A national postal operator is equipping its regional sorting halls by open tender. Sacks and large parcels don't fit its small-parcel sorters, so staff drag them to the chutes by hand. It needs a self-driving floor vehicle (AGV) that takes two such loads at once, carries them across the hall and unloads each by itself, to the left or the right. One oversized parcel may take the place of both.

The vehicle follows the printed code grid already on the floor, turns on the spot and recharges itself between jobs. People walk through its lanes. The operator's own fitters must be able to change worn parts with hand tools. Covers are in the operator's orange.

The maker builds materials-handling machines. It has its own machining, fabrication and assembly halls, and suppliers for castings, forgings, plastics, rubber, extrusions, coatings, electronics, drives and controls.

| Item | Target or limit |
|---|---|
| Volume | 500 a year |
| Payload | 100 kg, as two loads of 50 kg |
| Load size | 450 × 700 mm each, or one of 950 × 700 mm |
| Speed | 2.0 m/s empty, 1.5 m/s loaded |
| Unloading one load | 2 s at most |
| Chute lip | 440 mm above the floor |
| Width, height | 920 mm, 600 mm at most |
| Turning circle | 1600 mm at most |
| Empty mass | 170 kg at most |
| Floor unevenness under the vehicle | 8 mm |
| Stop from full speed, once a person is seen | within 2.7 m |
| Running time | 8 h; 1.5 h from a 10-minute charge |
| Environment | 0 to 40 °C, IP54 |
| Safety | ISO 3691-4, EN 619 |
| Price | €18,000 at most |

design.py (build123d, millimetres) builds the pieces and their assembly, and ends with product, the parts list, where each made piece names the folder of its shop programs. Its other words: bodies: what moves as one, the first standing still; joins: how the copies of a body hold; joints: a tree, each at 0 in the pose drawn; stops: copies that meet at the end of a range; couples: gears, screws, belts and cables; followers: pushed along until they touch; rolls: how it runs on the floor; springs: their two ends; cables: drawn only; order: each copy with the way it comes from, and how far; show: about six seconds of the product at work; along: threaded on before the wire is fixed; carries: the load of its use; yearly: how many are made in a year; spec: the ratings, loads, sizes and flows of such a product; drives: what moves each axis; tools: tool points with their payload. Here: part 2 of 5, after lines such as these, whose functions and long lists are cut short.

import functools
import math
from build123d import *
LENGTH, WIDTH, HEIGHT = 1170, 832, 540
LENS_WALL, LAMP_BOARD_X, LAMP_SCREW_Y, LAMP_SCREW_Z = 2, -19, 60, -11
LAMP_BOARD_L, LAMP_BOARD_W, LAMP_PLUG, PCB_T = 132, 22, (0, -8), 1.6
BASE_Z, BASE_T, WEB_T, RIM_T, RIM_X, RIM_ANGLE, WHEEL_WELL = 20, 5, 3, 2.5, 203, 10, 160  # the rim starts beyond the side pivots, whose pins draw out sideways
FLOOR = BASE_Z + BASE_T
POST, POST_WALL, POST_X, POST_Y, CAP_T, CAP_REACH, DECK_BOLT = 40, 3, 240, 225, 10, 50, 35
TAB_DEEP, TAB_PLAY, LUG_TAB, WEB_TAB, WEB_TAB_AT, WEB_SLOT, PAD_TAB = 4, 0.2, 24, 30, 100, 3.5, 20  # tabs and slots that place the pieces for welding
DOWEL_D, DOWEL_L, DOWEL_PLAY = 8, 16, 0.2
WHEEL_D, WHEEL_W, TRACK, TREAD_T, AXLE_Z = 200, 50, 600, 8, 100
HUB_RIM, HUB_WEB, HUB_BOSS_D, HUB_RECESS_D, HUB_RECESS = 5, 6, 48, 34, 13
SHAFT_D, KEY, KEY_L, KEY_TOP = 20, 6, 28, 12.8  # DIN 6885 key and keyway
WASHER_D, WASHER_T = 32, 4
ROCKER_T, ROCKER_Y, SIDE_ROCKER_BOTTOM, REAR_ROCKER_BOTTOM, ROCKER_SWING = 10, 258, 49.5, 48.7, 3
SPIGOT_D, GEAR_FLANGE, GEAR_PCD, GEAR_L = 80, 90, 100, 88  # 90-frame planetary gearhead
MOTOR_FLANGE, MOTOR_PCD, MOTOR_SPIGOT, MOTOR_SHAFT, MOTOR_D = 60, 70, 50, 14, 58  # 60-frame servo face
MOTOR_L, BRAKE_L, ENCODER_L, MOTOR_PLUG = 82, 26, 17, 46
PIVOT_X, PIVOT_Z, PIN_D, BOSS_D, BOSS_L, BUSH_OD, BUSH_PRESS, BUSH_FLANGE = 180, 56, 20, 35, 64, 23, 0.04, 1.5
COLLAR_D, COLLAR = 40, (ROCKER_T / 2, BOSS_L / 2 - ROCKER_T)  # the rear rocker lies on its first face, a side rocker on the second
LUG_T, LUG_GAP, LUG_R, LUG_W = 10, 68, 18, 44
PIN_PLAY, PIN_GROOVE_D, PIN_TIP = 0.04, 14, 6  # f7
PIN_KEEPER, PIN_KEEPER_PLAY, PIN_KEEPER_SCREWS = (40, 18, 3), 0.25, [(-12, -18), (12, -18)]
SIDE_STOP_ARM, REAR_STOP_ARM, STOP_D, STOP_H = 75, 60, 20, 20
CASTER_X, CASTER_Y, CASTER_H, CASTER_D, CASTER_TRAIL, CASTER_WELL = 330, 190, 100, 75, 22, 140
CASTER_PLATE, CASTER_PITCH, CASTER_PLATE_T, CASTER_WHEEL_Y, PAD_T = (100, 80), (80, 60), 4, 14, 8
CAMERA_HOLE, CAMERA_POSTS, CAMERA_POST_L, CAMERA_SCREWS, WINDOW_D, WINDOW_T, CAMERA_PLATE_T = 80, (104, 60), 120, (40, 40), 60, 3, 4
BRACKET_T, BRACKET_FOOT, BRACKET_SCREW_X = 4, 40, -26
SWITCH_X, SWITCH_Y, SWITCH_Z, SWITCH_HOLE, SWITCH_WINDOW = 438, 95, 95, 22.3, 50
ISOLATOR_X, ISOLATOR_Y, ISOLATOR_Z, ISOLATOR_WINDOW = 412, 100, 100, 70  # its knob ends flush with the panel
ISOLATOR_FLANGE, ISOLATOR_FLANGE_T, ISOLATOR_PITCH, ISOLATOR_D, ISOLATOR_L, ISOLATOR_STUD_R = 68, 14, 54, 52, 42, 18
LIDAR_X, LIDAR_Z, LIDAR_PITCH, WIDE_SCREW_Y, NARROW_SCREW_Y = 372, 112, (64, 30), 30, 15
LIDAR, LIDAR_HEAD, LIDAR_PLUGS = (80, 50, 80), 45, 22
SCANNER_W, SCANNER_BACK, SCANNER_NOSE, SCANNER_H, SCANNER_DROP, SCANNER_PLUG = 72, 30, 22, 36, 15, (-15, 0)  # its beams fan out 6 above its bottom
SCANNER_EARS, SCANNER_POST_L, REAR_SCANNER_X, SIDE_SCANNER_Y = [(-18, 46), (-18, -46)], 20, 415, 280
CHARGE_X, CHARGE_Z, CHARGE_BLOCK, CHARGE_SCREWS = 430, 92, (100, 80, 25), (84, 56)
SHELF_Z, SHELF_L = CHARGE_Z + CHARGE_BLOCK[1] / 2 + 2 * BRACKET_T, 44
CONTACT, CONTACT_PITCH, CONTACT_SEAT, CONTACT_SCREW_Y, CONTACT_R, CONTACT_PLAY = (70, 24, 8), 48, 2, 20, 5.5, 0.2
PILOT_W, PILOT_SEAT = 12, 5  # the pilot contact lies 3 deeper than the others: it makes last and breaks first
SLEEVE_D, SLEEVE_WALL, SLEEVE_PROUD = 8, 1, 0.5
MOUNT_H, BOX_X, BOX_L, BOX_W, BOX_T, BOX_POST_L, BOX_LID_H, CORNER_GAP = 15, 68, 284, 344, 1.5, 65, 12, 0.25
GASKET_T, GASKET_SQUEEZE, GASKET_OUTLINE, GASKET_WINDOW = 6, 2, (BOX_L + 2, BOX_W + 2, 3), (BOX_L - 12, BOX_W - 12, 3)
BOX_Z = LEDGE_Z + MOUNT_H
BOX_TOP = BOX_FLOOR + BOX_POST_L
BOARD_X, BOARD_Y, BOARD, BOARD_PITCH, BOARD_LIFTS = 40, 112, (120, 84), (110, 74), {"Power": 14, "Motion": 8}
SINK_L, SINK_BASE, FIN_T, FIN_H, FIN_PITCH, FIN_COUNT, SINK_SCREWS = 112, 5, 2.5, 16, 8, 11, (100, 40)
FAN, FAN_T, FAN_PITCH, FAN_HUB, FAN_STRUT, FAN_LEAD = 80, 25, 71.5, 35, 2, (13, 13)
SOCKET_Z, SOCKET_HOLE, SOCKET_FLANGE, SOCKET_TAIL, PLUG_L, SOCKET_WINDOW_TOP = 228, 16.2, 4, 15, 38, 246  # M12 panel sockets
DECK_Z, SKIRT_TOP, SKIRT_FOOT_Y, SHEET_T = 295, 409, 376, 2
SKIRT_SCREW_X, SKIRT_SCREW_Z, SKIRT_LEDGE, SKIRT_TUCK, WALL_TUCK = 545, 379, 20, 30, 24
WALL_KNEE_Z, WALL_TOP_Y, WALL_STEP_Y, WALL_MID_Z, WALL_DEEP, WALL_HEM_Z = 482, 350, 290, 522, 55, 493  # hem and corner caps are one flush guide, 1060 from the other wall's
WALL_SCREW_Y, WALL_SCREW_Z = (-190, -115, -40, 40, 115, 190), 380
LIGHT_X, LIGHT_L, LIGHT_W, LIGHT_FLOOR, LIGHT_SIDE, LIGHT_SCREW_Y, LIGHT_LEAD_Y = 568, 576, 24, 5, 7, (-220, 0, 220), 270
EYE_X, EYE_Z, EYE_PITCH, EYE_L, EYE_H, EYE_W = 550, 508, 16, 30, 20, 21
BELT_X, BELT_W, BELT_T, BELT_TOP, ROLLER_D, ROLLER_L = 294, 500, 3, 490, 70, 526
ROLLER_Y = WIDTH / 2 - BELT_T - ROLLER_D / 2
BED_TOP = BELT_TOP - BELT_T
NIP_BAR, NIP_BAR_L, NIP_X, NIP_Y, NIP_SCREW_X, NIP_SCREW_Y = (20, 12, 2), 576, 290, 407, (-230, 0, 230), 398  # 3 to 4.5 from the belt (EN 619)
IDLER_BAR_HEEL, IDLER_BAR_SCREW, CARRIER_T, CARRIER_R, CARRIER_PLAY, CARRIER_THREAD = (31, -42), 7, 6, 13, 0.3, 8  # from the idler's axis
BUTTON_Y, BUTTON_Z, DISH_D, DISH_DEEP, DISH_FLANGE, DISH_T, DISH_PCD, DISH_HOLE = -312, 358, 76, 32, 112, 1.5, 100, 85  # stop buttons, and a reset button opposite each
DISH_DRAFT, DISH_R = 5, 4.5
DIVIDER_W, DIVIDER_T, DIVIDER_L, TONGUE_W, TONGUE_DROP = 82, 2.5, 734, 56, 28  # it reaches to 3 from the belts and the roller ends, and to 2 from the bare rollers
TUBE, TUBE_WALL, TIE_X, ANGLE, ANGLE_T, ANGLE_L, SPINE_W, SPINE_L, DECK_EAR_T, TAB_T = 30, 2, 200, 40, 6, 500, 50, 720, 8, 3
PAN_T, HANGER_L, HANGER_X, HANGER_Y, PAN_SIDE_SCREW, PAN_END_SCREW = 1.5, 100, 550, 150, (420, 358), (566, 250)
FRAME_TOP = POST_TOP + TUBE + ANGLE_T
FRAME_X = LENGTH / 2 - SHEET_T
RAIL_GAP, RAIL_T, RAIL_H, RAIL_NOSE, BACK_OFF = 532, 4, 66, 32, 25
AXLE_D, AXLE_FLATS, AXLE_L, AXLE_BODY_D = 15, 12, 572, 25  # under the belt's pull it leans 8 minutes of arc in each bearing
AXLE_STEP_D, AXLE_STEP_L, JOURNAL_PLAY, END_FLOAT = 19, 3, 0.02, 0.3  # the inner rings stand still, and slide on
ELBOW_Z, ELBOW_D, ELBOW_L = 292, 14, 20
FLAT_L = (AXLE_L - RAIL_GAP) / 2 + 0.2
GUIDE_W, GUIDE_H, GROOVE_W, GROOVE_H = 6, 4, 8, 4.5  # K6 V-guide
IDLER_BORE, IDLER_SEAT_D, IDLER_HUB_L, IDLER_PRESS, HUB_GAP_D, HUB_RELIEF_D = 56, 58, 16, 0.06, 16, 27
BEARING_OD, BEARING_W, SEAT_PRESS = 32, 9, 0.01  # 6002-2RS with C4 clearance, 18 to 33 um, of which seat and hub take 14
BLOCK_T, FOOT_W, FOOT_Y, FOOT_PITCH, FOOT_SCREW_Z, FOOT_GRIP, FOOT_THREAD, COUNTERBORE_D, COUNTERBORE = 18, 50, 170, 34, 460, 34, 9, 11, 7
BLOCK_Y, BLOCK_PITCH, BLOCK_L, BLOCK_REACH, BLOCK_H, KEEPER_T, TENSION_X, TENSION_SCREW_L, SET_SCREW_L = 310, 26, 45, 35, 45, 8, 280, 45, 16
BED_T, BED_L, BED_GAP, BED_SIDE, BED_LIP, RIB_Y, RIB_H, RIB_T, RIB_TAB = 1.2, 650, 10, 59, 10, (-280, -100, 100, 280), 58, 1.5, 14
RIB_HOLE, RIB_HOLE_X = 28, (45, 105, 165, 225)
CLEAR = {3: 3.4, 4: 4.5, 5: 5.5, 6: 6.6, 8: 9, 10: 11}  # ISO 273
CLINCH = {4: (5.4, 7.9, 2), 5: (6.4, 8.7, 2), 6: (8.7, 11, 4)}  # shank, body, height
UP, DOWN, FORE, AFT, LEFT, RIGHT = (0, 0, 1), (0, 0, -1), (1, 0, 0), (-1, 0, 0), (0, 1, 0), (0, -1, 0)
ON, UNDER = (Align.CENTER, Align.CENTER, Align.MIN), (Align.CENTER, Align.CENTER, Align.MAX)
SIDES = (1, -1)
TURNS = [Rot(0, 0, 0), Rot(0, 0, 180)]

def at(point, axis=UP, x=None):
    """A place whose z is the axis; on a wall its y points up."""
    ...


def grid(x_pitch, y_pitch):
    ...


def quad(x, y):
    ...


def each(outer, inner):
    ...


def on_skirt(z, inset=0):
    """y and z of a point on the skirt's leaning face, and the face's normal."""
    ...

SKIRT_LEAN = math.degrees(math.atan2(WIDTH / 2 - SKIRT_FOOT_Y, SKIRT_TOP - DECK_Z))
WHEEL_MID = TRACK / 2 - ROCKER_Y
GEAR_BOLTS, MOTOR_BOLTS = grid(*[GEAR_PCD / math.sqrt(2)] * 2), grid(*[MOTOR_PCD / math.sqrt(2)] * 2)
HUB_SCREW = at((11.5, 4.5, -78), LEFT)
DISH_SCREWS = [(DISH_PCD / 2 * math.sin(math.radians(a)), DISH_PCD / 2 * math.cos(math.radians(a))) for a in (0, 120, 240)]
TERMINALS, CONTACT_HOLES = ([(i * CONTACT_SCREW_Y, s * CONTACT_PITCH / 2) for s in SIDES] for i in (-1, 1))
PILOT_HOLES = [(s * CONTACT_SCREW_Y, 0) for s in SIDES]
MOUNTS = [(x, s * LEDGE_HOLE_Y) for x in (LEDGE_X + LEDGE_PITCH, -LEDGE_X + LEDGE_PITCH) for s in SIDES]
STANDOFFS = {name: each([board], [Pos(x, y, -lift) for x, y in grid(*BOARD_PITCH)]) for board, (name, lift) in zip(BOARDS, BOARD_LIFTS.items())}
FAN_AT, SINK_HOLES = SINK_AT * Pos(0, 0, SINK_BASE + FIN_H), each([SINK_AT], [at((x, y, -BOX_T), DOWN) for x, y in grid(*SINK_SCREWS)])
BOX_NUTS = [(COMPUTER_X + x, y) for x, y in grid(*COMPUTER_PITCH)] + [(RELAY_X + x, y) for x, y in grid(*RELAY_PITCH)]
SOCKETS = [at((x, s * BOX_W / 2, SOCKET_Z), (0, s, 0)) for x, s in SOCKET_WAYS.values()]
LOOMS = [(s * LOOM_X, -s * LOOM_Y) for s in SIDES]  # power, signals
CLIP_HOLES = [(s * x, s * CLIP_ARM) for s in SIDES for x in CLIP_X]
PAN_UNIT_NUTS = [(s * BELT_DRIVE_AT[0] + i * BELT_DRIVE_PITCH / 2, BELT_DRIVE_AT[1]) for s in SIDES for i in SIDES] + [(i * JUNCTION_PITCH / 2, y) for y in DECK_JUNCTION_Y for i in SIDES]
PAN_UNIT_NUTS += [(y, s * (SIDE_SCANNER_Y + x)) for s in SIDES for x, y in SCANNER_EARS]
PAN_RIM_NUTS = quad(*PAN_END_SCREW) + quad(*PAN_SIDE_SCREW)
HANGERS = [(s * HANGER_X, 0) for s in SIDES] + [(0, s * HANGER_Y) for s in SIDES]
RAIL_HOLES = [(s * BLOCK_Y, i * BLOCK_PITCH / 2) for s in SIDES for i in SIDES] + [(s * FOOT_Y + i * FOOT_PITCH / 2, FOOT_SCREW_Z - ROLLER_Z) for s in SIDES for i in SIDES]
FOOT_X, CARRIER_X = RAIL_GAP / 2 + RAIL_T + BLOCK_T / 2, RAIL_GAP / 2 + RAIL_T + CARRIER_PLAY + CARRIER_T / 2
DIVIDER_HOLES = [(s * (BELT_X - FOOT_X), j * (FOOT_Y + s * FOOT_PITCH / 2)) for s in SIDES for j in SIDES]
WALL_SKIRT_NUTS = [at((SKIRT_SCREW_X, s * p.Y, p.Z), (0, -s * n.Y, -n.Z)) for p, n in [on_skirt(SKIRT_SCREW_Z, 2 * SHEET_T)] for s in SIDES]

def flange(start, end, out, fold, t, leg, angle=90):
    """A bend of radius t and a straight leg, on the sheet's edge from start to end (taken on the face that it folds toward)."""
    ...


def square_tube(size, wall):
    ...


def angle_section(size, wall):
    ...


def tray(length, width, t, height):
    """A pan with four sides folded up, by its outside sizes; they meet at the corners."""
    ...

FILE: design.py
def make_caster_pad():
    x, y, out = CASTER_PLATE[0] / 2, CASTER_PLATE[1] / 2, ROCKER_Y + ROCKER_T - CASTER_Y
    with BuildPart() as pad:
        with BuildSketch() as outline:
            Polygon((-x, -y - 2), (x + 2, -y - 2), (x + 2, y), (20, out), (-x, out), align=None)
            fillet(outline.vertices(), 4)
            with Locations(*grid(*CASTER_PITCH)):
                Circle(8 / 2, mode=Mode.SUBTRACT)
            Rectangle(ROCKER_T + TAB_PLAY, PAD_TAB + TAB_PLAY, mode=Mode.SUBTRACT)  # for the rear rocker's tab
            with Locations((-PAD_TAB, out)):  # for a side rocker's
                Rectangle(PAD_TAB + TAB_PLAY, 2 * ROCKER_T, mode=Mode.SUBTRACT)
        extrude(amount=PAD_T / 2, both=True)
    return pad.part


def make_pivot_boss():
    with BuildPart() as boss:
        Cylinder(BOSS_D / 2, BOSS_L)
        Hole(BUSH_OD / 2)
        chamfer(boss.edges().filter_by(GeomType.CIRCLE), 1)
        with BuildSketch(Plane.XY.offset(COLLAR[0])):
            Circle(COLLAR_D / 2)
            Circle(BUSH_OD / 2, mode=Mode.SUBTRACT)
        extrude(amount=COLLAR[1] - COLLAR[0])
    return boss.part


PIN_GRIP = LUG_GAP + 2 * LUG_T
PIN_GROOVE_W = PIN_KEEPER[2] + 2 * PIN_KEEPER_PLAY
PIN_L = PIN_GRIP + PIN_KEEPER[2] + PIN_TIP


def make_pivot_pin():
    """It is drawn out from outside, by its groove."""
    with BuildPart() as pin:
        Cylinder((PIN_D - PIN_PLAY) / 2, PIN_L, align=ON)
        chamfer(pin.edges().filter_by(GeomType.CIRCLE), 1)
        with BuildSketch(Plane.XY.offset(PIN_GRIP - PIN_KEEPER_PLAY)):
            Circle(PIN_D)
            Circle(PIN_GROOVE_D / 2, mode=Mode.SUBTRACT)
        extrude(amount=PIN_GROOVE_W, mode=Mode.SUBTRACT)
    return pin.part


def make_pin_keeper():
    with BuildPart() as keeper:
        with BuildSketch():
            with Locations((0, -PIN_GROOVE_D / 2 - PIN_KEEPER_PLAY)):
                RectangleRounded(*PIN_KEEPER[:2], 3, align=(Align.CENTER, Align.MAX))
            with Locations(*PIN_KEEPER_SCREWS):
                Circle(CLEAR[5] / 2, mode=Mode.SUBTRACT)
        extrude(amount=PIN_KEEPER[2])
    return keeper.part


def make_wheel_washer():
    with BuildPart() as washer:
        Cylinder(WASHER_D / 2, WASHER_T, align=ON)
        Hole(CLEAR[8] / 2)
    return washer.part


# Brackets and electronics

def bracket(width, height, screw_y, rounded=True):
    """An angle whose upright's outer face is x = 0; its foot runs inward."""
    t = BRACKET_T
    with BuildPart() as angle:
        with BuildSketch(Plane.YZ.offset(-t)) as upright:
            with Locations((0, 2 * t)):
                Rectangle(width, height - 2 * t, align=(Align.CENTER, Align.MIN))
            if rounded:
                fillet(upright.vertices().group_by(Axis.Y)[-1], 6)
        extrude(amount=t)
        add(flange((-t, -width / 2, 2 * t), (-t, width / 2, 2 * t), DOWN, AFT, t, BRACKET_FOOT - 2 * t))
        with Locations(*[(BRACKET_SCREW_X, s * screw_y, 0) for s in SIDES]):
            Hole(CLEAR[5] / 2, 2 * t)
    return angle.part


def make_switch_bracket():
    with BuildPart() as angle:
        add(bracket(50, SWITCH_Z - FLOOR + 22, NARROW_SCREW_Y))
        with Locations(at((0, 0, SWITCH_Z - FLOOR), FORE)):
            Hole(SWITCH_HOLE / 2, 2 * BRACKET_T)
    return angle.part


def make_isolator_bracket():
    with BuildPart() as angle:
        add(bracket(ISOLATOR_FLANGE + 4, ISOLATOR_Z - FLOOR + ISOLATOR_FLANGE / 2 + 2, NARROW_SCREW_Y))
        with Locations(at((0, 0, ISOLATOR_Z - FLOOR), FORE)):
            Hole(ISOLATOR_D / 2 + 0.25, 2 * BRACKET_T)
            with Locations(*grid(ISOLATOR_PITCH, ISOLATOR_PITCH)):
                Hole(5 / 2, 2 * BRACKET_T)
    return angle.part


def make_lidar_bracket():
    with BuildPart() as angle:
        add(bracket(LIDAR[0] + 4, LIDAR_Z - FLOOR + LIDAR[1] / 2, WIDE_SCREW_Y))
        with BuildSketch(Plane(at((0, 0, LIDAR_Z - FLOOR), FORE))):
            SlotCenterToCenter(LIDAR_PLUGS, 22)
            with Locations(*grid(*LIDAR_PITCH)):
                Circle(CLEAR[4] / 2)
        extrude(amount=-BRACKET_T, mode=Mode.SUBTRACT)
    return angle.part


def make_charge_bracket():
    """Its shelf carries the rear scanner."""
    t, half, top = BRACKET_T, CHARGE_BLOCK[0] / 2 + 2, SHELF_Z - FLOOR
    with BuildPart() as angle:
        add(bracket(2 * half, top - 2 * t, WIDE_SCREW_Y, rounded=False))
        add(flange((-t, -half, top - 2 * t), (-t, half, top - 2 * t), UP, AFT, t, SHELF_L - 2 * t))
        with Locations(*[(REAR_SCANNER_X - CHARGE_X + x, y, top) for x, y in SCANNER_EARS]):
            Hole(4 / 2, t)
        with Locations(*[(BRACKET_SCREW_X, s * WIDE_SCREW_Y, top) for s in SIDES]):  # the foot's screws pass here
            Hole(6, t)
        with BuildSketch(Plane(at((0, 0, CHARGE_Z - FLOOR), FORE))):
            RectangleRounded(2 * CONTACT_SCREW_Y + 24, CONTACT_PITCH + 18, 6)
            with Locations(*grid(*CHARGE_SCREWS)):
                Circle(CLEAR[5] / 2)
        extrude(amount=-BRACKET_T, mode=Mode.SUBTRACT)
    return angle.part


def make_charge_block():
    with BuildPart() as block:
        Box(*CHARGE_BLOCK, align=ON)
        with BuildSketch(Plane.XY.offset(CHARGE_BLOCK[2])):
            with Locations(*[(0, s * CONTACT_PITCH / 2) for s in SIDES]):
                RectangleRounded(CONTACT[0] + 2 * CONTACT_PLAY, CONTACT[1] + 2 * CONTACT_PLAY, CONTACT_R + CONTACT_PLAY)
        extrude(amount=-CONTACT_SEAT, mode=Mode.SUBTRACT)
        with BuildSketch(Plane.XY.offset(CHARGE_BLOCK[2])):
            RectangleRounded(CONTACT[0] + 2 * CONTACT_PLAY, PILOT_W + 2 * CONTACT_PLAY, CONTACT_R + CONTACT_PLAY)
        extrude(amount=-PILOT_SEAT, mode=Mode.SUBTRACT)
        with Locations(*CONTACT_HOLES, *PILOT_HOLES):
            Hole(CLEAR[5] / 2)
        with Locations(*TERMINALS):
            Hole(SLEEVE_D / 2 + 0.25)
        with Locations(*grid(*CHARGE_SCREWS)):
            Hole(5 / 2)
    return block.part


def contact_plate(width):
    with BuildPart() as contact:
        with BuildSketch():
            RectangleRounded(CONTACT[0], width, CONTACT_R)
            with Locations(*[(s * CONTACT_SCREW_Y, 0) for s in SIDES]):
                Circle(5 / 2, mode=Mode.SUBTRACT)
        extrude(amount=CONTACT[2])
    return contact.part


def make_charge_contact():
    return contact_plate(CONTACT[1])


def make_pilot_contact():
    return contact_plate(PILOT_W)


def make_terminal_sleeve():
    """Carries the current, and the screw's clamping force, from cable lug to contact past the plastic."""
    with BuildPart() as sleeve:
        Cylinder(SLEEVE_D / 2, CHARGE_BLOCK[2] - CONTACT_SEAT + SLEEVE_PROUD, align=ON)
        Hole(SLEEVE_D / 2 - SLEEVE_WALL)
    return sleeve.part


def make_camera_window():
    """Bonded on the ring light's face: it looks down, mirrors no light into the lens, and is wiped through the base plate."""
    with BuildPart() as window:
        Cylinder(WINDOW_D / 2, WINDOW_T, align=ON)
    return window.part


def make_camera_plate():
    with BuildPart() as plate:
        with BuildSketch():
            RectangleRounded(CAMERA_POSTS[0] + 16, CAMERA_POSTS[1] + 16, 6)
        extrude(amount=CAMERA_PLATE_T)
        with Locations(*[(x, y, CAMERA_PLATE_T) for x, y in grid(*CAMERA_POSTS) + grid(*CAMERA_SCREWS)]):  # the cones bring the camera back to the same heading at each refit
            CounterSinkHole(CLEAR[4] / 2, 4.5, counter_sink_angle=90)
    return plate.part


def make_electronics_box():  # its corners are welded shut; the beads are left off
    with BuildPart() as box:
        with Locations((BOX_X, 0, BOX_Z)):
            add(tray(BOX_L, BOX_W, BOX_T, BOX_TOP - BOX_Z - GASKET_T + GASKET_SQUEEZE))
        with Locations(*SOCKETS):
            Hole(SOCKET_HOLE / 2, 2 * BOX_T)
        with Locations(*[(x, y, BOX_Z) for x, y in MOUNTS], *SINK_HOLES):
            Hole(CLEAR[4] / 2, 2 * BOX_T)
        with Locations(*[(x, y, BOX_Z) for x, y in BOX_NUTS]):
            Hole(CLINCH[4][0] / 2, 2 * BOX_T)
        with Locations(*STANDOFFS["Power"], *STANDOFFS["Motion"]):
            Hole(4.2 / 2, 2 * BOX_T)
    return box.part


def make_box_lid():
    with BuildPart() as lid:
        add(tray(GASKET_OUTLINE[0] + 4 * BOX_T, GASKET_OUTLINE[1] + 4 * BOX_T, BOX_T, BOX_LID_H))
        with Locations(*[(x - BOX_X, y) for x, y in MOUNTS]):
            Hole(CLEAR[4] / 2, 2 * BOX_T)
    return lid.part


def make_box_gasket():
    with BuildPart() as gasket:
        with BuildSketch():
            RectangleRounded(*GASKET_OUTLINE)
            RectangleRounded(*GASKET_WINDOW, mode=Mode.SUBTRACT)
        extrude(amount=GASKET_T)
    return gasket.part


def sink_section():
    with BuildSketch() as section:
        Rectangle((FIN_COUNT - 1) * FIN_PITCH + FIN_T, SINK_BASE, align=(Align.CENTER, Align.MIN))
        with GridLocations(FIN_PITCH, 0, FIN_COUNT, 1):
            Rectangle(FIN_T, SINK_BASE + FIN_H, align=(Align.CENTER, Align.MIN))
        fillet(section.vertices().group_by(Axis.Y)[-1] + section.vertices().group_by(Axis.Y)[-2], 0.5)
    return section.sketch


def make_heat_sink():
    """Its back lies under the box's floor at z = 0, on heat paste."""
    with BuildPart() as sink:
        extrude(Plane.YZ * sink_section(), amount=SINK_L / 2, both=True)
        with Locations(*grid(*SINK_SCREWS), *grid(FAN_PITCH, FAN_PITCH)):
            Hole(4 / 2)
    return sink.part


def bare_board():
    with BuildPart() as board:
        Box(*BOARD, PCB_T, align=ON)
        with Locations(*grid(*BOARD_PITCH)):
            Hole(1.6)
    return board.part


def make_power_board():
    return bare_board()


def make_motion_board():
    return bare_board()


# Deck frame and pan

def make_deck_beam():
    with BuildPart() as beam:
        extrude(Plane.YZ * square_tube(TUBE, TUBE_WALL), amount=FRAME_X - ANGLE_T, both=True)
        with Locations((0, 0, -TUBE / 2)):  # vent
            Hole(CLEAR[5] / 2, 2 * TUBE_WALL)
        with Locations(*[(s * POST_X, 0, -TUBE / 2) for s in SIDES]):
            Hole((DOWEL_D + DOWEL_PLAY) / 2, 2 * TUBE_WALL)
    return beam.part


def make_deck_ear():
    with BuildPart() as ear:
        with BuildSketch() as outline:
            with Locations((0, TUBE / 2)):
                Rectangle(POST - POST_WALL, CAP_REACH - TUBE / 2, align=(Align.CENTER, Align.MIN))
            fillet(outline.vertices().group_by(Axis.Y)[-1], 1.5 * POST_WALL)
            with Locations((0, DECK_BOLT)):
                Circle(12 / 2, mode=Mode.SUBTRACT)
        extrude(amount=DECK_EAR_T)
    return ear.part


def make_deck_tie():
    with BuildPart() as tie:
        extrude(Plane.YZ * square_tube(TUBE, TUBE_WALL), amount=POST_Y - TUBE / 2, both=True)
        with Locations((0, 0, -TUBE / 2)):  # vent
            Hole(CLEAR[5] / 2, 2 * TUBE_WALL)
    return tie.part


def make_deck_angle():
    """Along x with its heel on the axis: the leg along y carries the rail feet, the leg along z the end wall."""
    with BuildPart() as angle:
        extrude(Plane.YZ * angle_section(ANGLE, ANGLE_T), amount=ANGLE_L / 2, both=True)
        with Locations(*[(s * FOOT_Y, FRAME_X - BELT_X - FOOT_X, 0) for s in SIDES]):
            Hole(6 / 2, ANGLE_T)
        with Locations(*[at((y, 0, FRAME_TOP - WALL_SCREW_Z), RIGHT) for y in WALL_SCREW_Y]):
            Hole(6 / 2, ANGLE_T)
        with Locations((0, FRAME_X - HANGER_X, 0)):
            Hole(4 / 2, ANGLE_T)
    return angle.part


def make_deck_spine():
    with BuildPart() as spine:
        with BuildSketch():
            RectangleRounded(SPINE_W, SPINE_L, 3)
            SlotOverall(2 * HANGER_Y - 30, SPINE_W / 2, rotation=90, mode=Mode.SUBTRACT)
            with Locations(*quad(BELT_X - FOOT_X, FOOT_Y)):
                Circle(6 / 2, mode=Mode.SUBTRACT)
            with Locations(*[(0, s * HANGER_Y) for s in SIDES]):
                Circle(4 / 2, mode=Mode.SUBTRACT)
        extrude(amount=ANGLE_T)
    return spine.part


def make_skirt_bracket():
    t, top, turn = TAB_T, FRAME_TOP - ANGLE_T, 90 + SKIRT_LEAN
    face, normal = on_skirt(SKIRT_SCREW_Z, SHEET_T)
    corner_y = face.Y + (top - face.Z) * math.tan(math.radians(SKIRT_LEAN))
    root, bend = SPINE_L / 2 - 30, corner_y - 2 * t * math.tan(math.radians(turn / 2))
    with BuildPart() as tab:
        with Locations((0, root, top)):
            Box(36, bend - root, t, align=(Align.CENTER, Align.MIN, Align.MAX))
        add(flange((-18, bend, top - t), (18, bend, top - t), LEFT, DOWN, t, 26, turn))
        with Locations(at(face, normal)):
            Hole(CLINCH[5][0] / 2, 2 * t)
    return tab.part


def make_deck_pan():
    with BuildPart() as pan:
        with BuildSketch():
            RectangleRounded(LENGTH - 10, 2 * SKIRT_FOOT_Y - 12, 4)
            with Locations(*quad(POST_X, POST_Y + CAP_REACH / 2 - POST / 4)):  # it lifts off over the post caps
                RectangleRounded(POST + 6, POST / 2 + CAP_REACH + 6, 6, mode=Mode.SUBTRACT)
            with Locations(*HANGERS):
                Circle(CLEAR[4] / 2, mode=Mode.SUBTRACT)
            with Locations(*PAN_UNIT_NUTS, *CLIP_HOLES, *PAN_RIM_NUTS):
                Circle(CLINCH[4][0] / 2, mode=Mode.SUBTRACT)
            with Locations(*[(0, s * (SIDE_SCANNER_Y + (SCANNER_NOSE - SCANNER_BACK) / 2)) for s in SIDES]):  # the side scanners look out between chassis and deck
                RectangleRounded(SCANNER_W + 2, SCANNER_BACK + SCANNER_NOSE + 2, 2, mode=Mode.SUBTRACT)
            with Locations(*LOOMS):
                Circle(15, mode=Mode.SUBTRACT)
        extrude(amount=PAN_T)
    return pan.part


# Deck covers

def make_skirt():
    t, (_, normal) = SHEET_T, on_skirt(DECK_Z)
    rise = Vector(0, -normal.Z, normal.Y)
    foot = on_skirt(DECK_Z, t)[0] + rise * 2 * t * math.tan(math.radians(45 - SKIRT_LEAN / 2))
    head = on_skirt(SKIRT_TOP, t)[0] - rise * 2 * t * math.tan(math.radians(45 + SKIRT_LEAN / 2))
    half = Vector(LENGTH / 2 - 4, 0, 0)
    with BuildPart() as skirt:
        with Locations(at((foot + head) / 2, normal)):
            Box(LENGTH, (head - foot).length, t, align=ON)
        add(flange(head - half, head + half, rise, -normal, t, SKIRT_LEDGE, 90 + SKIRT_LEAN))
        add(flange(foot - half, foot + half, -rise, -normal, t, SKIRT_TUCK, 90 - SKIRT_LEAN))
        with Locations(*[at(on_skirt(SKIRT_SCREW_Z)[0] + Vector(i * SKIRT_SCREW_X, 0, 0), normal) for i in (-1, 0, 1)]):
            Hole(CLEAR[6] / 2, 2 * t)
        with Locations(*[(s * PAN_SIDE_SCREW[0], PAN_SIDE_SCREW[1], DECK_Z) for s in SIDES]):
            Hole(CLEAR[5] / 2, 2 * t)
        with Locations(*[(NIP_X + x, NIP_SCREW_Y, SKIRT_TOP) for x in NIP_SCREW_X]):
            Hole(CLINCH[4][0] / 2, 2 * t)
    return skirt.part


def guard_angle():
    """Along x with its heel on the axis."""
    width, height, t = NIP_BAR
    with BuildPart() as bar:
        with BuildSketch(Plane.YZ):
            Polygon((0, 0), (width, 0), (width, t), (t, t), (t, height), (0, height), align=None)
        extrude(amount=NIP_BAR_L / 2, both=True)
    return bar.part


def make_nip_bar():
    """Closes the wedge between a skirt's ledge and the belt on its driven roller."""
    with BuildPart() as bar:
        add(guard_angle())
        with Locations(*[(x, NIP_Y - NIP_SCREW_Y, 0) for x in NIP_SCREW_X]):
            Hole(CLEAR[4] / 2, NIP_BAR[2])
    return bar.part


def make_idler_bar():
    """Closes that wedge at an idler. It hangs on the idler's shaft, and so stays 3.5 from the belt at any take-up."""
    with BuildPart() as bar:
        add(guard_angle())
        with Locations(*[at((s * CARRIER_X, 0, IDLER_BAR_SCREW), RIGHT) for s in SIDES]):
            Hole(CLEAR[3] / 2, NIP_BAR[2])
    return bar.part


def make_bar_carrier():
    """It sits on the flats of the idler's shaft, between rail and tension screw; x points outward and y up."""
    r, toe, sole = CARRIER_R, IDLER_BAR_HEEL[0] - NIP_BAR[2], IDLER_BAR_HEEL[1] + NIP_BAR[2]
    with BuildPart() as carrier:
        with BuildSketch() as outline:
            Polygon((-r, r), (-r, -r), (r, sole), (toe, sole), (toe, sole + 9), (r, -r), (r, r), align=None)
            fillet(outline.vertices().filter_by(lambda v: v.X < toe - 1), 5)
            fillet(outline.vertices().group_by(Axis.X)[-1], 1)
        extrude(amount=CARRIER_T / 2, both=True)
        with BuildSketch():
            Circle(AXLE_D / 2 + 0.1)
            Rectangle(2 * AXLE_D, AXLE_FLATS + 0.2, mode=Mode.INTERSECT)
        extrude(amount=CARRIER_T, both=True, mode=Mode.SUBTRACT)
        with Locations(at((toe, IDLER_BAR_HEEL[1] + IDLER_BAR_SCREW, 0), FORE)):
            Hole(3 / 2, CARRIER_THREAD)
            Hole(2.5 / 2, CARRIER_THREAD + 1)
    return carrier.part


def dish_line(behind=0):
    """Radius and height along the dish's face, or so far behind it."""
    floor, shift = DISH_D / 2 - DISH_DEEP * math.tan(math.radians(DISH_DRAFT)), behind * math.tan(math.radians(45 - DISH_DRAFT / 2))
    with BuildLine() as line:
        Polyline((0, -behind), (floor + shift, -behind), (DISH_D / 2 + shift, DISH_DEEP - behind), (DISH_FLANGE / 2, DISH_DEEP - behind))
        fillet(line.vertices().sort_by(Axis.X)[1], DISH_R + behind)
        fillet(line.vertices().sort_by(Axis.X)[-2], DISH_R - behind)
    return line.line


def make_stop_dish():
    """The yellow ground of a stop button, sunk in the end wall so that only the head's dome stands out."""
    with BuildPart() as dish:
        with BuildSketch(Plane.XZ):
            with BuildLine():
                add([dish_line(), dish_line(DISH_T)])
                Line((0, 0), (0, -DISH_T))
                Line((DISH_FLANGE / 2, DISH_DEEP), (DISH_FLANGE / 2, DISH_DEEP - DISH_T))
            make_face()
        revolve(axis=Axis.Z)
        Hole(SWITCH_HOLE / 2)
        with Locations(*DISH_SCREWS):
            Hole(CLEAR[4] / 2)
    return dish.part


def wall_corner(inset):
    """The end wall's cut corner as y and z, inset from its outside: the knee and the top."""
    slope = math.atan2(HEIGHT - WALL_KNEE_Z, WIDTH / 2 - WALL_TOP_Y)
    return Vector(WIDTH / 2 - inset * math.sin(slope), WALL_KNEE_Z - inset * math.cos(slope)), Vector(WALL_TOP_Y - inset * math.tan(slope / 2), HEIGHT - inset)


def make_end_wall():
    t, x, leg = SHEET_T, FRAME_X, WALL_DEEP - 2 * SHEET_T
    knee, top = wall_corner(2 * t)
    low, high = (on_skirt(z, 3 * t)[0] for z in (DECK_Z + 18, SKIRT_TOP - 12))
    foot, mid, mid_y = DECK_Z + 2 * t, WALL_MID_Z - 2 * t, WALL_STEP_Y - 2
    half = [(SKIRT_FOOT_Y - 4, foot), (low.Y, low.Z), (high.Y, high.Z), (high.Y + 4, SKIRT_TOP + 1), (WIDTH / 2, SKIRT_TOP + 1), (WIDTH / 2, knee.Y - 4), tuple(knee)[:2], tuple(top)[:2],
            (WALL_STEP_Y, top.Y), (WALL_STEP_Y, mid - 2), (mid_y, mid - 2), (mid_y, mid)]
    with BuildPart() as wall:
        with BuildSketch(Plane.YZ.offset(x)):
            Polygon(*half, *[(-y, z) for y, z in reversed(half)], align=None)
            with Locations(*[(y, WALL_SCREW_Z) for y in WALL_SCREW_Y]):
                Circle(CLEAR[6] / 2, mode=Mode.SUBTRACT)
            with Locations((-BUTTON_Y, BUTTON_Z)):
                Circle(SWITCH_HOLE / 2, mode=Mode.SUBTRACT)
            with Locations((BUTTON_Y, BUTTON_Z)):
                Circle(DISH_HOLE / 2, mode=Mode.SUBTRACT)
                with Locations(*DISH_SCREWS):
                    Circle(CLINCH[4][0] / 2, mode=Mode.SUBTRACT)
        extrude(amount=t)
        add(flange((x, -PAN_END_SCREW[1] - 70, foot), (x, PAN_END_SCREW[1] + 70, foot), DOWN, AFT, t, WALL_TUCK))
        add(flange((x, -mid_y, mid), (x, mid_y, mid), UP, AFT, t, WALL_DEEP - 4 * t))  # seat of the light bar
        hem = LENGTH / 2 - WALL_DEEP + 2 * t
        add(flange((hem, -mid_y, WALL_MID_Z - t), (hem, mid_y, WALL_MID_Z - t), AFT, DOWN, t, mid - WALL_HEM_Z))
        for s in SIDES:
            a, b = Vector(x, s * knee.X, knee.Y), Vector(x, s * top.X, top.Y)
            along = (b - a).normalized()
            add(flange(a + along, b - along * 0.3, Vector(0, s * along.Z, -s * along.Y), AFT, t, leg))
            add(flange((x, s * WALL_STEP_Y, top.Y), (x, s * (top.X - 0.3), top.Y), UP, AFT, t, leg))
            normal = on_skirt(DECK_Z)[1]
            add(flange((x, s * low.Y, low.Z), (x, s * high.Y, high.Z), (0, s * normal.Y, normal.Z), AFT, t, leg))
        with Locations(*WALL_SKIRT_NUTS):
            Hole(CLINCH[5][0] / 2, 2 * t)
        with Locations(*[(LIGHT_X, y, WALL_MID_Z) for y in LIGHT_SCREW_Y]):
            Hole(CLEAR[3] / 2, 2 * t)
        with Locations((LIGHT_X, LIGHT_LEAD_Y, WALL_MID_Z)):  # the light bar's plug passes here
            Hole(8, 2 * t)
        with Locations(*[(PAN_END_SCREW[0], s * PAN_END_SCREW[1], DECK_Z) for s in SIDES]):
            Hole(CLEAR[5] / 2, 2 * t)
    return wall.part


def make_left_corner_cap():
    """Closes a raised corner of the end wall and carries its light beam sensor."""
    t, x, bend_y = SHEET_T, LENGTH / 2 - WALL_DEEP, WALL_STEP_Y + 2 * SHEET_T
    knee, top = wall_corner(t)
    toe = knee + (top - knee) * ((WALL_HEM_Z + 2 - knee.Y) / (top.Y - knee.Y))
    with BuildPart() as cap:
        with BuildSketch(Plane.YZ.offset(x)):
            Polygon((bend_y, WALL_HEM_Z), (toe.X, WALL_HEM_Z), toe, top, (bend_y, top.Y), align=None)
            with Locations((WALL_STEP_Y + t + EYE_W / 2, EYE_Z)):
                Circle(4.5, mode=Mode.SUBTRACT)
        extrude(amount=t)
        add(flange((x + t, bend_y, WALL_HEM_Z), (x + t, bend_y, top.Y), RIGHT, FORE, t, WALL_DEEP - 4 * t - 0.5))
        with Locations((LENGTH / 2, WALL_STEP_Y, WALL_HEM_Z)):  # way for the sensor's lead
            Box(LENGTH - 2 * EYE_X - EYE_L - 2 * t, 4 * t, 44, mode=Mode.SUBTRACT)
        with Locations(*[at((EYE_X + s * EYE_PITCH / 2, WALL_STEP_Y, EYE_Z), RIGHT) for s in SIDES]):  # the screws' heads lie behind the wall's hem
            Hole(CLEAR[3] / 2, 2 * t)
    return cap.part


def make_right_corner_cap():
    with BuildPart() as cap:
        add(make_left_corner_cap())
        mirror(about=Plane.XZ, mode=Mode.REPLACE)
    return cap.part


def light_channel_section():
    w, lip = LIGHT_W / 2, LIGHT_W / 2 - 2.5
    return [(-w, 0), (w, 0), (w, LIGHT_SIDE), (lip, LIGHT_SIDE), (lip, LIGHT_FLOOR), (-lip, LIGHT_FLOOR), (-lip, LIGHT_SIDE), (-w, LIGHT_SIDE)]


def make_light_channel():
    with BuildPart() as channel:
        with BuildSketch(Plane.YZ):
            Polygon(*light_channel_section(), align=None)
        extrude(amount=LIGHT_L / 2, both=True)
        with Locations(*[(y, 0, 0) for y in LIGHT_SCREW_Y]):
            Hole(3 / 2, LIGHT_FLOOR)
        with Locations((LIGHT_LEAD_Y, 0, 0)):
            Hole(CLEAR[5] / 2, LIGHT_FLOOR)
    return channel.part


def make_light_diffuser():
    w, h = LIGHT_W / 2, HEIGHT - WALL_MID_Z - LIGHT_SIDE - 1
    with BuildPart() as diffuser:
        with BuildSketch(Plane.YZ):
            Ellipse(w, h)
            Ellipse(w - LENS_WALL, h - LENS_WALL, mode=Mode.SUBTRACT)
            Rectangle(2 * LIGHT_W, LIGHT_W, align=(Align.CENTER, Align.MIN), mode=Mode.INTERSECT)
        extrude(amount=LIGHT_L / 2, both=True)
    return diffuser.part

def make_divider():
    r, t = ROLLER_D / 2, DIVIDER_T
    with BuildPart() as divider:
        with BuildSketch(Plane.YZ) as side:
            with Locations((0, r - (r + TONGUE_DROP))):
                RectangleRounded(2 * (ROLLER_Y + r + t), 2 * (r + TONGUE_DROP + t), r + t)
                RectangleRounded(2 * (ROLLER_Y + r), 2 * (r + TONGUE_DROP), r, mode=Mode.SUBTRACT)
            with Locations((0, -TONGUE_DROP)):
                Rectangle(2 * WIDTH, WIDTH, align=(Align.CENTER, Align.MAX), mode=Mode.SUBTRACT)
        extrude(amount=TONGUE_W / 2, both=True)
        with BuildSketch(Plane.XY.offset(r)):
            RectangleRounded(DIVIDER_W, DIVIDER_L, 3)
        extrude(amount=t)
        with Locations(*[(x, y, r + t) for x, y in DIVIDER_HOLES]):
            CounterSinkHole(CLEAR[3] / 2, 3.4, 2 * t, 90)
        with Locations(*each(TURNS, [at((BELT_X - TENSION_X, -ROLLER_Y - r, 0), RIGHT)])):  # for the key of the inner tension screws
            Hole(3.5, 2 * t)
    return divider.part



def make_belt_rail():
    """Its full height ends at the backed-off idler; only a slim nose goes on to carry the shafts."""
    back = ROLLER_Y - BACK_OFF
    with BuildPart() as rail:
        with BuildSketch():
            SlotCenterToCenter(2 * back, RAIL_H)
            SlotCenterToCenter(2 * ROLLER_Y, RAIL_NOSE)
            with Locations(*[(s * (back - AXLE_D / 2 - 0.5 + RAIL_H / 2), 0) for s in SIDES]):  # open, so that the rollers slide in from the ends
                RectangleRounded(RAIL_H, AXLE_FLATS + 0.3, 1, mode=Mode.SUBTRACT)
            with Locations(*RAIL_HOLES):
                Circle(CLEAR[6] / 2, mode=Mode.SUBTRACT)
        extrude(amount=RAIL_T)
    return rail.part


def make_bed_half():
    """Its top lies at z = 0; the gap to the other half takes the belt's guide."""
    t, inner, outer = BED_T, BED_GAP / 2 + 2 * BED_T, RAIL_GAP / 2 - 2 * BED_T
    with BuildPart() as bed:
        with Locations(((inner + outer) / 2, 0, 0)):
            Box(outer - inner, BED_L, t, align=UNDER)
        add(flange((outer, 2 - BED_L / 2, -t), (outer, BED_L / 2 - 2, -t), FORE, DOWN, t, BED_SIDE - 2 * t))
        add(flange((inner, 2 - BED_L / 2, -t), (inner, BED_L / 2 - 2, -t), AFT, DOWN, t, BED_LIP - 2 * t))
        for s in SIDES:  # lead-in lips
            add(flange((inner + 4, s * BED_L / 2, -t), (outer - 4, s * BED_L / 2, -t), (0, s, 0), DOWN, t, 10, 20))
        with Locations(*[at((RAIL_GAP / 2, y, z - ROLLER_D / 2), FORE) for y, z in RAIL_HOLES]):
            Hole(CLINCH[6][0] / 2, 2 * t)
    return bed.part


def make_bed_rib():
    """Its end tabs are spot welded to the bed's sides, which the rails carry."""
    t, half = RIB_T, RAIL_GAP / 2 - BED_T - 2 * RIB_T
    with BuildPart() as rib:
        with Locations((0, -t / 2, -RIB_H / 2)):
            Box(2 * half, t, RIB_H - 4 * t)
        add(flange((2 * t - half, 0, -2 * t), (half - 2 * t, 0, -2 * t), UP, LEFT, t, 16))
        add(flange((2 * t - half, -t, 2 * t - RIB_H), (half - 2 * t, -t, 2 * t - RIB_H), DOWN, RIGHT, t, 10))
        for s in SIDES:
            add(flange((s * half, 0, -4 * t), (s * half, 0, 4 * t - RIB_H), (s, 0, 0), LEFT, t, RIB_TAB))
        with BuildSketch(Plane.XZ):  # the belt's guide passes here
            RectangleRounded(BED_GAP + 4 * BED_T + 2, 2 * BED_LIP + 2, 4)
        extrude(amount=30, both=True, mode=Mode.SUBTRACT)
        with Locations(*[at((s * x, 0, -RIB_H / 2), LEFT) for s in SIDES for x in RIB_HOLE_X]):
            Hole(RIB_HOLE / 2, t)
    return rib.part


def make_rail_foot():
    """Its back lies on the rail at z = 0; y is up from the deck frame."""
    height = BED_TOP - FRAME_TOP
    with BuildPart() as foot:
        Box(FOOT_W, height, BLOCK_T, align=(Align.CENTER, Align.MIN, Align.MIN))
        with Locations(*[(s * FOOT_PITCH / 2, FOOT_SCREW_Z - FRAME_TOP, BLOCK_T) for s in SIDES]):
            CounterBoreHole(CLEAR[6] / 2, COUNTERBORE_D / 2, COUNTERBORE)
        with Locations(at((0, height, BLOCK_T / 2), LEFT)):
            CounterBoreHole(CLEAR[6] / 2, COUNTERBORE_D / 2, height - FOOT_GRIP)
        with Locations(*[at((s * FOOT_PITCH / 2, height, BLOCK_T / 2), LEFT) for s in SIDES]):
            Hole(3 / 2, FOOT_THREAD)
            Hole(2.5 / 2, FOOT_THREAD + 3)
    return foot.part


def make_tension_block():
    """The tension screw turns in the idler's shaft, and its tip pushes off this block."""
    with BuildPart() as block:
        with Locations((BLOCK_REACH - BLOCK_L / 2, 0)):
            Box(BLOCK_L, BLOCK_H, BLOCK_T, align=ON)
        with Locations(*[(0, s * BLOCK_PITCH / 2, BLOCK_T) for s in SIDES]):
            CounterBoreHole(CLEAR[6] / 2, COUNTERBORE_D / 2, COUNTERBORE)
    return block.part


def make_shaft_keeper():
    """A fork that holds the driven roller's shaft by its flats against the motor's torque; the belt pulls the shaft home, and a set screw takes up the play."""
    reach = ROLLER_Y - BLOCK_Y
    with BuildPart() as keeper:
        with BuildSketch():
            with Locations((reach / 2 - 4, 0)):
                RectangleRounded(reach + 32, BLOCK_H + 2, 10)
            with Locations(*[(reach, s * BLOCK_PITCH / 2) for s in SIDES]):
                Circle(CLEAR[6] / 2, mode=Mode.SUBTRACT)
        extrude(amount=KEEPER_T)
        with BuildSketch():
            Circle(AXLE_D / 2 + 0.1)
            Rectangle(2 * AXLE_D, AXLE_D, align=(Align.MAX, Align.CENTER))
            Rectangle(4 * AXLE_D, AXLE_FLATS + 0.2, mode=Mode.INTERSECT)
        extrude(amount=KEEPER_T, mode=Mode.SUBTRACT)
        with Locations(at((0, 0, KEEPER_T / 2), RIGHT)):
            Cylinder(4 / 2, BLOCK_H, align=ON, mode=Mode.SUBTRACT)
    return keeper.part


def roller_groove():
    with BuildPart() as ring:
        Cylinder(ROLLER_D, GROOVE_W)
        Hole(ROLLER_D / 2 - GROOVE_H)
    return ring.part


def axle_flats():
    with BuildPart() as cuts:
        with Locations(*[(0, i * (AXLE_FLATS / 2 + 5), s * AXLE_L / 2) for s in SIDES for i in SIDES]):
            Box(2 * AXLE_D, 10, 2 * FLAT_L)
    return cuts.part


def make_idler_tube():
    with BuildPart() as tube:
        Cylinder(ROLLER_D / 2, ROLLER_L)
        with Locations(*[at((0, 0, s * ROLLER_L / 2), (0, 0, s)) for s in SIDES]):
            CounterBoreHole(IDLER_BORE / 2, IDLER_SEAT_D / 2, IDLER_HUB_L, ROLLER_L)
        chamfer(tube.edges().filter_by(GeomType.CIRCLE).filter_by(lambda e: abs(e.center().Z) > ROLLER_L / 2 - 1), 0.5)
        add(roller_groove(), mode=Mode.SUBTRACT)
    return tube.part


def make_idler_hub():
    """The bearing goes in at z = 0; the far end closes round the shaft as a gap seal."""
    with BuildPart() as hub:
        Cylinder((IDLER_SEAT_D + IDLER_PRESS) / 2, IDLER_HUB_L, align=ON)
        Hole(HUB_GAP_D / 2)
        Hole(HUB_RELIEF_D / 2, BEARING_W + 1)
        Hole((BEARING_OD - SEAT_PRESS) / 2, BEARING_W)
        chamfer(hub.edges().group_by(Axis.Z)[0], 0.5)
    return hub.part


AXLE_SHOULDERS = ROLLER_L - 2 * IDLER_HUB_L - END_FLOAT


def make_idler_shaft():
    with BuildPart() as shaft:
        Cylinder((AXLE_D - JOURNAL_PLAY) / 2, AXLE_L)
        chamfer(shaft.edges().filter_by(GeomType.CIRCLE), 1)
        Cylinder(AXLE_STEP_D / 2, AXLE_SHOULDERS)  # these shoulders touch the inner rings only
        Cylinder(AXLE_BODY_D / 2, AXLE_SHOULDERS - 2 * AXLE_STEP_L)
        add(axle_flats(), mode=Mode.SUBTRACT)
        with Locations(*[at((0, 0, s * TENSION_X), FORE) for s in SIDES]):  # for the tension screws
            Hole(6 / 2)
    return shaft.part



def make_belt():
    with BuildPart() as belt:
        with BuildSketch(Plane.YZ):
            SlotCenterToCenter(2 * ROLLER_Y, ROLLER_D + 2 * BELT_T)
            SlotCenterToCenter(2 * ROLLER_Y, ROLLER_D, mode=Mode.SUBTRACT)
        extrude(amount=BELT_W / 2, both=True)
        with BuildSketch(Plane.YZ):
            SlotCenterToCenter(2 * ROLLER_Y, ROLLER_D + BELT_T)
            SlotCenterToCenter(2 * ROLLER_Y, ROLLER_D - 2 * GUIDE_H, mode=Mode.SUBTRACT)
        extrude(amount=GUIDE_W / 2, both=True)
    return belt.part


def make_roller_shell():
    with BuildPart() as shell:
        Cylinder(ROLLER_D / 2, ROLLER_L)
        chamfer(shell.edges().filter_by(GeomType.CIRCLE), 0.5)
        with Locations(*[(0, 0, s * ROLLER_L / 4) for s in SIDES]):
            Cylinder(ROLLER_D / 2 - 2.5, ROLLER_L / 2 - 2 * IDLER_HUB_L, mode=Mode.SUBTRACT)
        Hole(AXLE_D / 2 + 0.03)
        add(roller_groove(), mode=Mode.SUBTRACT)
    return shell.part


def make_roller_motor():
    """The roller's fixed shaft, with its planetary stage and motor; the lead leaves its inner end through an elbow."""
    with BuildPart() as motor:
        Cylinder(AXLE_D / 2, AXLE_L)
        chamfer(motor.edges().filter_by(GeomType.CIRCLE), 1)
        add(axle_flats(), mode=Mode.SUBTRACT)
        with Locations((0, 0, -IDLER_HUB_L - 0.3)):
            Cylinder(26, 60, align=UNDER)
        with Locations((0, 0, -70)):
            Cylinder(30, 150, align=UNDER)
        with Locations((0, 0, -ELBOW_Z)):
            Cylinder(ELBOW_D / 2, ELBOW_D)
        with Locations(at((0, 0, -ELBOW_Z), AFT)):
            Cylinder(ELBOW_D / 2 - 1, ELBOW_L, align=ON)
    return motor.part


def make_gearhead_housing():
    with BuildPart() as housing:
        with BuildSketch():
            RectangleRounded(GEAR_FLANGE, GEAR_FLANGE, 8)
            with Locations(*GEAR_BOLTS):
                Circle(CLEAR[6] / 2, mode=Mode.SUBTRACT)
        extrude(amount=-10)
        Cylinder(SPIGOT_D / 2 - 0.015, ROCKER_T, align=ON)
        chamfer(housing.edges().group_by(Axis.Z)[-1], 1)
        Cylinder(SPIGOT_D / 2 - 1, GEAR_L - 16, align=UNDER)
        with BuildSketch(Plane.XY.offset(-GEAR_L)):
            RectangleRounded(MOTOR_FLANGE + 2, MOTOR_FLANGE + 2, 5)
            with Locations(*MOTOR_BOLTS):
                Circle(5 / 2, mode=Mode.SUBTRACT)
        extrude(amount=16)
        Hole(15)
        with Locations((0, 0, -7)):  # seat of the output bearings and the seal
            Cylinder(23.5, 34, mode=Mode.SUBTRACT)
        with Locations((0, 0, -46)):
            Cylinder(33, 42, mode=Mode.SUBTRACT)
        with Locations((0, 0, -GEAR_L)):
            Hole(MOTOR_SPIGOT / 2, 3.5)
            Hole(18.5, 22)
        with Locations(HUB_SCREW):  # way for the clamp screw's key
            Cylinder(4, GEAR_FLANGE, align=ON, mode=Mode.SUBTRACT)
    return housing.part


def planet_stage(z, sun_r):
    """A carrier plate above z with three planets under it, teeth left off."""
    with BuildPart() as stage:
        with Locations((0, 0, z)):
            Cylinder(31, 5, align=ON)
            with PolarLocations((33 + sun_r) / 2, 3):
                Cylinder(3, 14, align=UNDER)
        with Locations((0, 0, z - 1)):
            with PolarLocations((33 + sun_r) / 2, 3):
                Cylinder((33 - sun_r) / 2 - 0.2, 12, align=UNDER)
    return stage.part


SHAFT_SEAT = WHEEL_MID - WHEEL_W / 2
SHAFT_END = WHEEL_MID + WHEEL_W / 2 - HUB_RECESS - 1
KEY_Z = (SHAFT_SEAT + SHAFT_END) / 2


def make_gearhead_output():
    with BuildPart() as output:
        with Locations((0, 0, SHAFT_END)):
            Cylinder(SHAFT_D / 2 - 0.01, SHAFT_END - SHAFT_SEAT, align=UNDER)
            chamfer(output.edges().group_by(Axis.Z)[-1], 1)
        with Locations((0, 0, SHAFT_SEAT)):
            Cylinder(12.5, SHAFT_SEAT + 27, align=UNDER)
        add(planet_stage(-31, 16.5))
        with Locations((0, 0, SHAFT_END)):
            Hole(8 / 2, 20)
        with BuildSketch(Plane.YZ.offset(SHAFT_D / 2 - 3.5)):
            with Locations((0, KEY_Z)):
                SlotOverall(KEY_L, KEY, rotation=90)
        extrude(amount=KEY, mode=Mode.SUBTRACT)
    return output.part


def make_gearhead_first_stage():
    with BuildPart() as stage:
        add(planet_stage(-51, 8.25))
        with Locations((0, 0, -46)):
            Cylinder(16.5, 14, align=ON)
    return stage.part


def make_gearhead_sun():
    with BuildPart() as sun:
        with Locations((0, 0, -52)):
            Cylinder(8.25, 14, align=UNDER)
        with Locations((0, 0, -66)):  # slit hub that clamps the motor's shaft
            Cylinder(17, 18, align=UNDER)
            with Locations((0, 0, -1)):
                Cylinder(MOTOR_SHAFT / 2, 20, align=UNDER, mode=Mode.SUBTRACT)
                Box(20, 1.5, 20, align=(Align.MIN, Align.CENTER, Align.MAX), mode=Mode.SUBTRACT)
        with Locations(HUB_SCREW):
            Cylinder(3.75, 20, align=ON, mode=Mode.SUBTRACT)
            Hole(CLEAR[4] / 2, 4.5)
            Hole(4 / 2, 20)
    return sun.part


def make_gearhead_bearing():  # 6005
    with BuildPart() as bearing:
        Cylinder(23.5, 12, align=ON)
        Hole(12.52)
    return bearing.part


def make_gearhead_seal():
    with BuildPart() as seal:  # 25 x 47 x 7; its lip is drawn into the shaft
        with BuildSketch(Plane.XZ):
            Polygon((23.9, 0), (23.9, 7), (13.5, 7), (13.5, 4), (12.2, 2.5), (12.2, 1), (14.2, 1), (15.5, 5), (21.75, 5), (21.75, 0), align=None)
        revolve(axis=Axis.Z)
    return seal.part


def side_plug(z, d):
    return at((MOTOR_D / 2 - 3, 0, z), FORE) * Cylinder(d / 2, MOTOR_PLUG - MOTOR_D / 2 + 3, align=ON, mode=Mode.PRIVATE)


def make_motor_stator():
    with BuildPart() as stator:
        with BuildSketch():
            RectangleRounded(MOTOR_FLANGE, MOTOR_FLANGE, 4)
            with Locations(*MOTOR_BOLTS):
                Circle(CLEAR[5] / 2, mode=Mode.SUBTRACT)
        extrude(amount=-7)
        Cylinder(MOTOR_SPIGOT / 2 - 0.015, 3, align=ON)
        Cylinder(MOTOR_D / 2, MOTOR_L, align=UNDER)
        add(side_plug(-22, 16))
        Hole(MOTOR_SHAFT / 2 + 0.03)
        with Locations((0, 0, -MOTOR_L / 2)):
            Cylinder(15.5, MOTOR_L - 22, mode=Mode.SUBTRACT)
    return stator.part


def make_motor_rotor():
    with BuildPart() as rotor:
        with Locations((0, 0, 20)):
            Cylinder(MOTOR_SHAFT / 2, 20 + MOTOR_L + BRAKE_L + 6, align=UNDER)
        with Locations((0, 0, -MOTOR_L / 2)):
            Cylinder(15, MOTOR_L - 22.4)
        with Locations((0, 0, -MOTOR_L - BRAKE_L / 2)):  # brake disc
            Cylinder(22, 4)
    return rotor.part


def make_motor_brake():
    with BuildPart() as brake:
        Cylinder(MOTOR_D / 2 - 0.5, BRAKE_L)
        Cylinder(23, 4.4, mode=Mode.SUBTRACT)
        Hole(MOTOR_SHAFT / 2 + 0.5)
    return brake.part


def make_motor_encoder():
    with BuildPart() as encoder:
        Cylinder(MOTOR_D / 2 - 1, ENCODER_L, align=UNDER)
        fillet(encoder.edges().group_by(Axis.Z)[0], 2)
        add(side_plug(-ENCODER_L / 2, 12))
        Hole(MOTOR_SHAFT / 2 + 0.5, 7)
    return encoder.part


def make_wheel_hub():
    rim, side, draft = WHEEL_D / 2 - TREAD_T, WHEEL_W / 2, 1
    half = [(rim, side), (rim - HUB_RIM, side), (rim - HUB_RIM - draft, HUB_WEB / 2), (HUB_BOSS_D / 2 + draft, HUB_WEB / 2), (HUB_BOSS_D / 2, side), (0, side)]
    with BuildPart() as hub:
        with BuildSketch(Plane.XZ) as section:
            Polygon(*half, *[(r, -z) for r, z in reversed(half)], align=None)
            fillet(section.vertices().filter_by(lambda v: abs(abs(v.Y) - HUB_WEB / 2) < 0.01), 4)
        revolve(axis=Axis.Z)
        with Locations((0, 0, side)):
            CounterBoreHole(SHAFT_D / 2, HUB_RECESS_D / 2, HUB_RECESS)
        chamfer(hub.edges().filter_by(GeomType.CIRCLE).group_by(Axis.Z)[0].sort_by(SortBy.RADIUS)[0], 1)
        Box(KEY_TOP, KEY, WHEEL_W, align=(Align.MIN, Align.CENTER, Align.CENTER), mode=Mode.SUBTRACT)
    return hub.part


def make_tyre():
    r, inner, side = WHEEL_D / 2, WHEEL_D / 2 - TREAD_T, WHEEL_W / 2
    with BuildPart() as tyre:
        with BuildSketch(Plane.XZ) as section:
            Polygon((inner, -side), (r - 0.7, -side), (r, -3), (r, 3), (r - 0.7, side), (inner, side), align=None)
            fillet(section.vertices().group_by(Axis.X)[1], 3)
        revolve(axis=Axis.Z)
    return tyre.part


def make_caster_plate():
    with BuildPart() as plate:
        with BuildSketch():
            RectangleRounded(*CASTER_PLATE, 8)
            with Locations(*grid(*CASTER_PITCH)):
                Circle(CLEAR[8] / 2, mode=Mode.SUBTRACT)
        extrude(amount=-CASTER_PLATE_T)
        Cylinder(34, 9, align=UNDER)  # upper race and king pin
        Cylinder(7, 19, align=UNDER)
        with Locations((0, 0, -18.2)):
            Cylinder(10, 2, align=UNDER)
    return plate.part


CASTER_AXLE = (-CASTER_TRAIL, 0, CASTER_D / 2 - CASTER_H)


def make_caster_fork():
    with BuildPart() as fork:
        with BuildSketch(Plane.XZ):
            with Locations((CASTER_AXLE[0], CASTER_AXLE[2])):
                Circle(13)
            with Locations((0, -17)):
                Rectangle(60, 2)
            make_hull()
        extrude(amount=4.8, both=True)
        with Locations((0, 0, -18)):
            Cylinder(10.5, 3, align=UNDER, mode=Mode.SUBTRACT)
            Cylinder(34, 8.9, align=ON)
            Hole(7.05, 10)
        with Locations(at(CASTER_AXLE, LEFT)):
            Cylinder(6, 2 * CASTER_WHEEL_Y + 16)
            with Locations(*[(0, 0, s * (CASTER_WHEEL_Y + 7.2)) for s in SIDES]):
                Cylinder(10, 2)
    return fork.part


def make_caster_wheel():
    with BuildPart() as wheel:
        Cylinder(CASTER_D / 2, 18)
        fillet(wheel.edges().filter_by(GeomType.CIRCLE), 3)
        with Locations((0, 0, 9)):
            CounterBoreHole(6.05, 12, 3)
    return wheel.part


def make_bump_stop():
    with BuildPart() as stop:
        Cylinder(STOP_D / 2, STOP_H, align=ON)
        Cylinder(6 / 2, BASE_T, align=UNDER)
    return stop.part


def make_pivot_bush():
    with BuildPart() as bush:
        Cylinder((BUSH_OD + BUSH_PRESS) / 2, 15, align=UNDER)
        chamfer(bush.edges().group_by(Axis.Z)[0], 0.4)
        Cylinder(15, BUSH_FLANGE, align=ON)
        Hole(PIN_D / 2)
    return bush.part


def make_key():
    with BuildPart() as key:
        with BuildSketch():
            SlotOverall(KEY_L, KEY)
        extrude(amount=KEY)
        chamfer(key.edges().group_by(Axis.Z)[0] + key.edges().group_by(Axis.Z)[-1], 0.3)
    return key.part


def bearing_ring(outside, inside):
    with BuildPart() as ring:
        Cylinder(outside / 2, BEARING_W, align=ON)
        Hole(inside / 2)
        chamfer(ring.edges().filter_by(GeomType.CIRCLE), 0.3)
    return ring.part


EAR_T, STANDOFF_STUD = 3, 6
